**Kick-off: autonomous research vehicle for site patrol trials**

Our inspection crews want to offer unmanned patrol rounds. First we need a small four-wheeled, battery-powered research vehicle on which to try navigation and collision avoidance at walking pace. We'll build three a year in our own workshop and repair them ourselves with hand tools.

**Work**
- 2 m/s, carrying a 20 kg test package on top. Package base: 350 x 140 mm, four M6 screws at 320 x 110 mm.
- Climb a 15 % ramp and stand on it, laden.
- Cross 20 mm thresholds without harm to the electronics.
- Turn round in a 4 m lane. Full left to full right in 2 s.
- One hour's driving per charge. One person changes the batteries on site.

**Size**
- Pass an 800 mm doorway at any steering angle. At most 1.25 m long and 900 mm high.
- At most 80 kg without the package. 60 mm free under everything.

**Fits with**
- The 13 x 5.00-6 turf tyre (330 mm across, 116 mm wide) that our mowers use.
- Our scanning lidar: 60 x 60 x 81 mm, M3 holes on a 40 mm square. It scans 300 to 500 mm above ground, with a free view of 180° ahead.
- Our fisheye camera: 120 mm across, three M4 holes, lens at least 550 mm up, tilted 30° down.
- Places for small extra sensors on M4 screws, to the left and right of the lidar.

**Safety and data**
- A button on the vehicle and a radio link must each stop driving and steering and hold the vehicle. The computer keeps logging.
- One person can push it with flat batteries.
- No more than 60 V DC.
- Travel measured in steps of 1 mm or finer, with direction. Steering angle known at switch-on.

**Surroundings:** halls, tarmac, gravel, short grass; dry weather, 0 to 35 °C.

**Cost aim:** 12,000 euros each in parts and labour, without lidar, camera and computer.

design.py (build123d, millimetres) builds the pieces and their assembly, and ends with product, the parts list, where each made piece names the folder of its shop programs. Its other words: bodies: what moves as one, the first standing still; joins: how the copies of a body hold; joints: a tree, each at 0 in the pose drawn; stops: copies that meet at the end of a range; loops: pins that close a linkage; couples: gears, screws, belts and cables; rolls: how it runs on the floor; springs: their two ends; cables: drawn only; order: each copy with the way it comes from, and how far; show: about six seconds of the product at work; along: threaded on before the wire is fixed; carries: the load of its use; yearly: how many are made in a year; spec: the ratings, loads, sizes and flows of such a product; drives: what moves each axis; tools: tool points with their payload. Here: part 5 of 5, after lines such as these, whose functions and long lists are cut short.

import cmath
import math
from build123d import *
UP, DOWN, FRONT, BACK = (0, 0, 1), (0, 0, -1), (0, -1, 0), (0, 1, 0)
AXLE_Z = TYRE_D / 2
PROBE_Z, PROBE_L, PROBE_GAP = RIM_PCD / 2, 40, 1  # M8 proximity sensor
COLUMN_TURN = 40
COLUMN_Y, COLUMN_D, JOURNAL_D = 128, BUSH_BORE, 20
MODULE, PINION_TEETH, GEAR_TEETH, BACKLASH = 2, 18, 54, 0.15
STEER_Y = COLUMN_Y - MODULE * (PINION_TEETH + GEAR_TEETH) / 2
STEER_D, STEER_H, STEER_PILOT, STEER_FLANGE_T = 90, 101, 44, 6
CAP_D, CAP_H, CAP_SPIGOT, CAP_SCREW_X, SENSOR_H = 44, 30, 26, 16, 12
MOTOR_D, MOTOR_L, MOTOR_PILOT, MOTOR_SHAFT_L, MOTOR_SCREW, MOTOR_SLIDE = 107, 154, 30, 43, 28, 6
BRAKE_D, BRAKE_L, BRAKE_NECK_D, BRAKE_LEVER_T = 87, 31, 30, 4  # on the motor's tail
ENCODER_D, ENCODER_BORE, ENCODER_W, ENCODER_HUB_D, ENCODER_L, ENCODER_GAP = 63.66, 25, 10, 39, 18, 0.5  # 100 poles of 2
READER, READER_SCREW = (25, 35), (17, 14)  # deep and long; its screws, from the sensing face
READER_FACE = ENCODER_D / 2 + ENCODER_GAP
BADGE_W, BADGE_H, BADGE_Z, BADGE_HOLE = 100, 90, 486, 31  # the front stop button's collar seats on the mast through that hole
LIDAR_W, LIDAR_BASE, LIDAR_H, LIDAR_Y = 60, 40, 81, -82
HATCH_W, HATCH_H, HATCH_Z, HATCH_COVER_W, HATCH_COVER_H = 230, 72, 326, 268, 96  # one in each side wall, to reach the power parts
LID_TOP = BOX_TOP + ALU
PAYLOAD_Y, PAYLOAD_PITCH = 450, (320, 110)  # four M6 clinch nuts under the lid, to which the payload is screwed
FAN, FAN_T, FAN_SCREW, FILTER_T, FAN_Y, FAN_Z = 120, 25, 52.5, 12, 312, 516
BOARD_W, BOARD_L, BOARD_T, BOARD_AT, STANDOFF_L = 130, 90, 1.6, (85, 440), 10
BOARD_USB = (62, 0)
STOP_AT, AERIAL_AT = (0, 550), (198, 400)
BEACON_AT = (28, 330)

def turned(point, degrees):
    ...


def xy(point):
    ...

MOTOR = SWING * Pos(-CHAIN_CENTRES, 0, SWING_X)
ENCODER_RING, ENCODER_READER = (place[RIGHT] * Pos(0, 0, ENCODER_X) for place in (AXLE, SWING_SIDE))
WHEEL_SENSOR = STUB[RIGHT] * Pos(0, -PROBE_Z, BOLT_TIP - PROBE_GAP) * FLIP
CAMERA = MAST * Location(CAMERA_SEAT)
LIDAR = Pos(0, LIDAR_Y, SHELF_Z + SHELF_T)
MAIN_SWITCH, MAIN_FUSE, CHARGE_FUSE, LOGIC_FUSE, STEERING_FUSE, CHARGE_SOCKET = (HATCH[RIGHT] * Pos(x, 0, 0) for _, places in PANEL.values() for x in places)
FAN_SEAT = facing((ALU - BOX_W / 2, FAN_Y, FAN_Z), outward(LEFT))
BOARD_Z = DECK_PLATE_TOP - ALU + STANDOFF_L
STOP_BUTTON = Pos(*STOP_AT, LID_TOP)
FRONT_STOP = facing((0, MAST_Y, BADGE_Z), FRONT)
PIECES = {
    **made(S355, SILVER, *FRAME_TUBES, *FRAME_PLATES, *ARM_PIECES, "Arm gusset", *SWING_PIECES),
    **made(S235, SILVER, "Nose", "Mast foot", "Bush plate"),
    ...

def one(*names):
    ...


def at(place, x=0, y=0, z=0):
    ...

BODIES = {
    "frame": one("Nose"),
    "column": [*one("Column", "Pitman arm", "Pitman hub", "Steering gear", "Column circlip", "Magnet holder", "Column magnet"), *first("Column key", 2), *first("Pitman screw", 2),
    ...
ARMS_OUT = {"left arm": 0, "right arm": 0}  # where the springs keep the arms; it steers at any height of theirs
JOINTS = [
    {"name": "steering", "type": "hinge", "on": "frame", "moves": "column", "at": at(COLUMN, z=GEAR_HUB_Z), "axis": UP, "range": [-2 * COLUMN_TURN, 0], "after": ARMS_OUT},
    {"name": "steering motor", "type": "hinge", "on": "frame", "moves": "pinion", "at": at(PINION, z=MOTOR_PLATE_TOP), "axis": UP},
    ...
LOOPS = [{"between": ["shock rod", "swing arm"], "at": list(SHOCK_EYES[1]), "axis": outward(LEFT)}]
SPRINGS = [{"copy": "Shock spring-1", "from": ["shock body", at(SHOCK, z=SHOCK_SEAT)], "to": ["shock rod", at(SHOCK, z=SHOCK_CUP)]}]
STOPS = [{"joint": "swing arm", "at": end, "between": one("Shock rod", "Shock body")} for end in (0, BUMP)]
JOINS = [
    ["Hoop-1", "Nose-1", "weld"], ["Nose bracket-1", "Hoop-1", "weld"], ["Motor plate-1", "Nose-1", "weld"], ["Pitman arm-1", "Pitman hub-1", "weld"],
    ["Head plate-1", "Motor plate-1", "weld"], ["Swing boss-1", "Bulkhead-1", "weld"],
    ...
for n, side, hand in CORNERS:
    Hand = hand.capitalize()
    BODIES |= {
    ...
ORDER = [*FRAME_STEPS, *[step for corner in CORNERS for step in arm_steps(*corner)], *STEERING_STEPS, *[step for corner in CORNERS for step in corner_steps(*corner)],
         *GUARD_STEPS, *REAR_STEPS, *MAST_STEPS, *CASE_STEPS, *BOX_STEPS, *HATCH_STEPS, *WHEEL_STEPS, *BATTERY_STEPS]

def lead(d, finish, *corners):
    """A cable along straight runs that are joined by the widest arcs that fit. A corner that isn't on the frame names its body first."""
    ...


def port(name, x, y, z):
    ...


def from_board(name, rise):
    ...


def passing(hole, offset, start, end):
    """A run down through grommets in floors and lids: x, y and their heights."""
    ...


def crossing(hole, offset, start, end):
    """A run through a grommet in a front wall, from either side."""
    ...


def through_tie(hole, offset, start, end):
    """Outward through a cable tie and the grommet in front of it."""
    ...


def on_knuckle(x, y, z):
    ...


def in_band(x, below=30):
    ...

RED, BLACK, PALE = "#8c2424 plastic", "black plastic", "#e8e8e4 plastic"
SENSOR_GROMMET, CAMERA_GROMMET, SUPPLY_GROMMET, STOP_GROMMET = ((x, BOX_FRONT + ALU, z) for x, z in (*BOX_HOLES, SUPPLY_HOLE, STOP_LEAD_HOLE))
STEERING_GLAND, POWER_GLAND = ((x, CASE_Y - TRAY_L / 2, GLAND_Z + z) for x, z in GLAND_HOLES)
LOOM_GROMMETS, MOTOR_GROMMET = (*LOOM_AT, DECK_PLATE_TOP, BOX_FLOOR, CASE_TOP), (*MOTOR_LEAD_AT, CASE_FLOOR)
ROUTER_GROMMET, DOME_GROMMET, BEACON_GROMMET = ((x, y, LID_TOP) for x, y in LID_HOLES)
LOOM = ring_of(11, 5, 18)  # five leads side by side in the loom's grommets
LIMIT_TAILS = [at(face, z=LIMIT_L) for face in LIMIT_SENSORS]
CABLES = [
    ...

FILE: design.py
    lead(9, BLACK, port("Drive controller", -33, -30, 22), (120, 370, 296), (20, 367, 345), *passing(MOTOR_GROMMET, (2.5, -3), 345, 220), (-70, 465, 222),
         ("swing arm", -35, 500, 222), ("swing arm", *at(MOTOR, -43, 32, -135))),
    # Charging, 1 mm2
    lead(2.5, RED, at(MAIN_FUSE, -6, 2.7, -47.5), (-215, 484, 294), (-203, 410, 294), (-203, 338.5, 294), (-203, 338.5, HATCH_Z), at(CHARGE_FUSE, 3.5, 0, -35)),
    lead(2.5, RED, at(CHARGE_FUSE, -3.5, 0, -35), (-206, 331.5, HATCH_Z), (-206, 308, HATCH_Z), at(CHARGE_SOCKET, 3, 0, -12)),
    lead(2.5, BLACK, at(CHARGE_SOCKET, -3, 0, -12), (-225, 302, HATCH_Z), (-225, 300, 398), (-150, 314, 398), (240, 314, 398), (242, 308, 286), port("Drive controller", 18, -70, 12)),
    # 36 V to the branch fuses and on to the converters, 2.5 mm2
    lead(3, RED, port("Contactor", -11, 3, 57), (-181, 361.5, 331.5), (-200, 361.5, HATCH_Z), at(LOGIC_FUSE, -3.5, 0, -35)),
    lead(3, RED, port("Contactor", 11, 3, 57), (-159, 391.5, 331.5), (-190, 391.5, HATCH_Z), at(STEERING_FUSE, -3.5, 0, -35)),
    lead(3, RED, at(LOGIC_FUSE, 3.5, 0, -35), (-208, 368.5, HATCH_Z), (-208, 368.5, 380), (-208, 290, 380), (-150, 290, 380), (150, 285, 380), *crossing(POWER_GLAND, (-4, 4), 265, 208),
         (150, 208, 400), (140, 212, 420), port("Power plug", 26, -15, 8)),
    lead(3, RED, at(STEERING_FUSE, 3.5, 0, -35), (-200, 398.5, HATCH_Z), (-200, 398.5, 372), (-200, 296, 372), (-150, 296, 372), (150, 292, 372), *crossing(POWER_GLAND, (-5, -1), 272, 202),
         (142, 202, 395), (130, 206, 420), port("Power plug", 16, -15, 8)),
    lead(3, BLACK, port("Drive controller", 11, -70, 12), (226, 272, 286.5), (195, 272, 336), *crossing(POWER_GLAND, (-2, -6), 258, 196), (134, 196, 390), (120, 200, 420), port("Power plug", 6, -15, 8)),
    lead(3, RED, port("Power plug", 36, -9, 8), (185, 238, 421), (197, 220, 435), (197, 220, 492), (170, 226, 492), (156, 228, 475), port("Front converter", 47, -31, 14)),
    lead(3, RED, port("Power plug", 36, 0, 10), (200, 247, 423), (262, 228, 423), (262, 228, 462), port("Side converter", -55, -55, 12)),
    lead(3, BLACK, port("Power plug", 36, 5, 4), (215, 251, 417), (272, 238, 417), (272, 238, 457), port("Side converter", -55, -60, 22)),
    lead(3, BLACK, port("Front converter", 47, 44, 14), (148, 228, 550), (180, 228, 500), (235, 228, 484), (262, 232, 472), port("Side converter", -55, -45, 12)),
    # 12 V
    lead(6, BLACK, port("Side converter", -30, -66, 22), (272, 285, 428), (282, 212, 390), (230, 190, 345), *crossing(POWER_GLAND, (4, 1), 190, 292), (195, 292, 288), port("Steering driver", 45, 0, 14)),
    lead(4.5, BLACK, port("Front converter", -47, 14, 20), (24, 222, 520), (24, 192, 510), *crossing(SUPPLY_GROMMET, (4, 3), 202, 300), (30, 360, 505), *from_board("supply", 40)[::-1]),
    lead(4.5, BLACK, port("Front converter", -47, 30, 20), (15, 222, 536), (15, 184, 515), *crossing(SUPPLY_GROMMET, (-3, 4), 198, 258), (-12, 264, 488), port("Computer", 63, -90, 26)),
    # Steering
    *[lead(5, PALE, (STEER_D / 2 * c, STEER_Y + STEER_D / 2 * s, z), (out, 95, z), (out + 4, 150, z + 50), (out + 2, 202, 334 + offset[1]), *crossing(STEERING_GLAND, offset, 222, 262), (30 + out / 10, y, 310), (40, y, 288), (65, y, 288))
      for (c, s), z, out, offset, y in ((xy(turned(1, 30)), 256, 68, (4.5, -2), 278), (xy(turned(1, 35)), 268, 60, (2, 4.5), 292))],
    lead(4, PALE, (CAP_D / 2, COLUMN_Y, 280), (50, COLUMN_Y, 280), (55, 160, 330), (59, 208, 352), *crossing(STEERING_GLAND, (-4.5, 2), 224, 275), (22, 308, 325), (30, 308, 288), (65, 308, 288)),
    lead(4, BLACK, *from_board("steering", 26), *passing(LOOM_GROMMETS, LOOM[4], 496, 427), (-120, 400, 427), (-156, 300, 419), port("Loom plug", 12, 20, 6)),
    lead(3, BLACK, port("Loom plug", 0, -13, -18), (-168, 221, 350), (-120, 218, 335), (20, 214, 330), *crossing(STEERING_GLAND, (-2, -5), 214, 252), (48, 252, 288), (65, 269, 288)),
    # The white bundle
    lead(4, PALE, *from_board("wheel", 62), (-150, 340, 545), *through_tie(SENSOR_GROMMET, (-2.5, -2.5), 290, 206), (-120, 186, 500), (-102, 40, 466), (-100, -45, 410), *in_band(-8, 14),
         on_knuckle(-6, -25, 56), on_knuckle(-4, 0, PROBE_Z + 5), ("right knuckle", *at(WHEEL_SENSOR, z=PROBE_L))),
    lead(5, PALE, *from_board("left limit", 72), (-150, 325, 552), *through_tie(SENSOR_GROMMET, (-0.6, 3.2), 278, 210), (-118, 190, 514), (-96, 40, 476), (-92, -45, 414), *in_band(0),
         (-62, -36, 270), (-62, 88, 272), (-20, 123, 312), (*LIMIT_TAILS[1][:2], 312), LIMIT_TAILS[1]),
    lead(5, PALE, *from_board("right limit", 82), (-140, 312, 556), *through_tie(SENSOR_GROMMET, (3.1, -1.2), 270, 216), (-113, 196, 506), (-91, 46, 466), (-85, -42, 405), *in_band(8),
         (-59, -34, 281), (-58, 60, 285), (-62, 123, 308), (*LIMIT_TAILS[0][:2], 308), LIMIT_TAILS[0]),
    # Mast
    lead(4, PALE, at(CAMERA, -24, -52, 4), at(CAMERA, -52, -72, 5), (-58, -56, 570), (-58, -52, 530), (-64, -10, 528), (-72, 60, 530), (-100, 205, 524), *crossing(CAMERA_GROMMET, (0, 0), 224, 262),
         port("Computer", -65, -90, 42)),
    lead(3, PALE, at(CAMERA, 40, -41, 4), at(CAMERA, 44, -58, 5), (36, -56, 570), (22, -51, 440), (24, -51, 400), (50, -56, 385), (56, -56, 335), (60, 40, 352), (60, 170, 440), *crossing(SUPPLY_GROMMET, (3, -5), 200, 310),
         (40, 355, 496), *from_board("camera", 28)[::-1]),
    lead(5, BLACK, at(LIDAR, 23, 23, LIDAR_BASE), (23, -59, 420), (76, -62, 408), (78, -58, 345), (58, -44, 324), (62, 60, 336), (66, 175, 425), *crossing(SUPPLY_GROMMET, (-4, -3), 195, 258), (4, 266, 477),
         port("Computer", 70, -90, 12)),
    # The loom to the grey case
    lead(4, BLACK, *from_board("drive", 44), *passing(LOOM_GROMMETS, LOOM[3], 514, 382), (175, 498, 382), (200, 505, 340), (230, 500, 298), port("Drive controller", 15, 70, 24)),
    lead(4, BLACK, *from_board("speed", 54), *passing(LOOM_GROMMETS, LOOM[0], 524, 392), (10, 430, 392), *passing(MOTOR_GROMMET, (-1, 6), 385, 242), (-128, 470, 238),
         ("swing arm", -125, 535, 222), ("swing arm", -127, 620, AXLE_Z), ("swing arm", *at(ENCODER_READER, -READER_FACE - READER[0], 0, ENCODER_W / 2))),
    lead(4, BLACK, *from_board("contactor", 62), (40, 512, 534), *passing(LOOM_GROMMETS, LOOM[1], 534, 394), (-130, 470, 394), (-130, 380, 385), (-130, 380, 281.5), (-163, 380, 281.5),
         port("Contactor", 7, 32, 7)),
    lead(4, BLACK, *from_board("brake", 72), (40, 524, 544), *passing(LOOM_GROMMETS, LOOM[2], 544, 386), (-100, 430, 390), *passing(MOTOR_GROMMET, (-6, 0), 390, 226), (-92, 470, 224),
         ("swing arm", -70, 515, 212), ("swing arm", *at(MOTOR, *xy(turned(BRAKE_D / 2, 143)), -MOTOR_L - BRAKE_L / 2))),
    # In the white box
    lead(4, BLACK, *from_board("stop", 50), (60, STOP_AT[1], 535), (STOP_AT[0], STOP_AT[1], 535), at(STOP_BUTTON, z=-47)),
    lead(4, BLACK, at(STOP_BUTTON, -10, -19, -27), (-10, 380, 583.5), *crossing(STOP_GROMMET, (0, 0), 300, 205), (0, 60, BADGE_Z), at(FRONT_STOP, z=-47)),  # on to the front button
    lead(3, BLACK, *from_board("fan", 92), (-190, 385, 572), (-205, 364, 566), at(FAN_SEAT, 52, 40, FAN_T)),
    lead(4, BLACK, *from_board("beacon", 100), (*BEACON_AT, 575), BEACON_GROMMET, port("Beacon base", 0, 0, 108)),
    lead(4, BLACK, *from_board("radio", 30), (105, 365, 500), (105, 360, 476), port("Radio stop", 20, 25, 13)),
    lead(3, BLACK, port("Radio stop", 35, 0, 13), (160, 310, 476), (*AERIAL_AT, 540), (*AERIAL_AT, LID_TOP - 12)),
    lead(3.5, BLACK, (BOARD_AT[0] + BOARD_USB[0], BOARD_AT[1] + BOARD_USB[1], BOARD_Z + BOARD_T), (185, 440, 478), (180, 440, 512), (30, 440, 512), port("Computer", 75, 70, 40)),
    # On the lid
    lead(4, BLACK, port("Router", -46, -8, 20), (-172, 276, 632), (-160, 244, 640), (-60, 240, 630), (-35, 245, 632), (-40, 310, 645), *passing(ROUTER_GROMMET, (0, 0), 645, 560), (-60, 490, 540), (-60, 490, 495),
         port("Computer", 15, 90, 32)),
    lead(4, BLACK, port("Antenna dome", 27, 26, 5), (180, 330, 616), (168, 330, 658), (108, 325, 658), (108, 350, 648), *passing(DOME_GROMMET, (0, 0), 646, 586), (40, 362, 586), (20, 362, 506),
         port("Computer", 75, -8, 43)),
]

product = {
    "name": "Autonomous research vehicle on a mini-quad chassis",
    "yearly": 3,
    "pieces": PIECES,
    "bodies": BODIES,
    "joins": JOINS,
    "joints": JOINTS,
    "loops": LOOPS,
    "stops": STOPS,
    "springs": SPRINGS,
    "couples": [
        {"follows": "steering motor", "drive": "steering", "ratio": -GEAR_TEETH / PINION_TEETH, "between": one("Steering pinion", "Steering gear")},
        {"follows": "drive motor", "drive": "rear axle", "between": one("Motor sprocket", "Axle sprocket"), "belt": "Chain-1"},
    ],
    "drives": [
        {"joint": "steering", "by": one("Steering motor", "Steering motor shaft"), "rated": 34, "peak": 51, "speed": 50, "brake": False},  # 12 N m x 3 x 0.95; 9 A for 6
        {"joint": "rear axle", "by": one("Drive motor", "Drive motor shaft"), "rated": 38, "peak": 63, "speed": 720, "brake": True},  # 10 N m x 4 x 0.95; 30 A for 18
    ],
    "rolls": {"along": FRONT, "wheels": [["left wheel", "Tyre-1"], ["right wheel", "Tyre-2"], ["rear axle", "Tyre-3"], ["rear axle", "Tyre-4"]], "driven_by": "rear axle"},
    "tools": [{"on": "Box lid-1", "at": [0, PAYLOAD_Y, LID_TOP], "payload_kg": 20}],
    "carries": [{"on": ["Box lid-1"], "newtons": 200}],
    "cables": CABLES,
    "order": ORDER,
    "show": [
        {"move": {"steering": -COLUMN_TURN, **ARMS_OUT}, "seconds": 1},
        {"move": {"rear axle": 240, **ARMS_OUT}, "seconds": 1.5},
        {"move": {"steering": -2 * COLUMN_TURN, **ARMS_OUT}, "seconds": 1},
        {"move": {"steering": -COLUMN_TURN, **ARMS_OUT}, "seconds": 1},
        {"move": {"rear axle": 0, **ARMS_OUT}, "seconds": 1.5},
        {"move": {"steering": 0, **ARMS_OUT}, "seconds": 1},
    ],
    "spec": {"grams": 70000, "volts": 36,
             "loads": [{"joint": "steering", "newton_metres": 51}, {"joint": "rear axle", "newton_metres": 63}]},
}
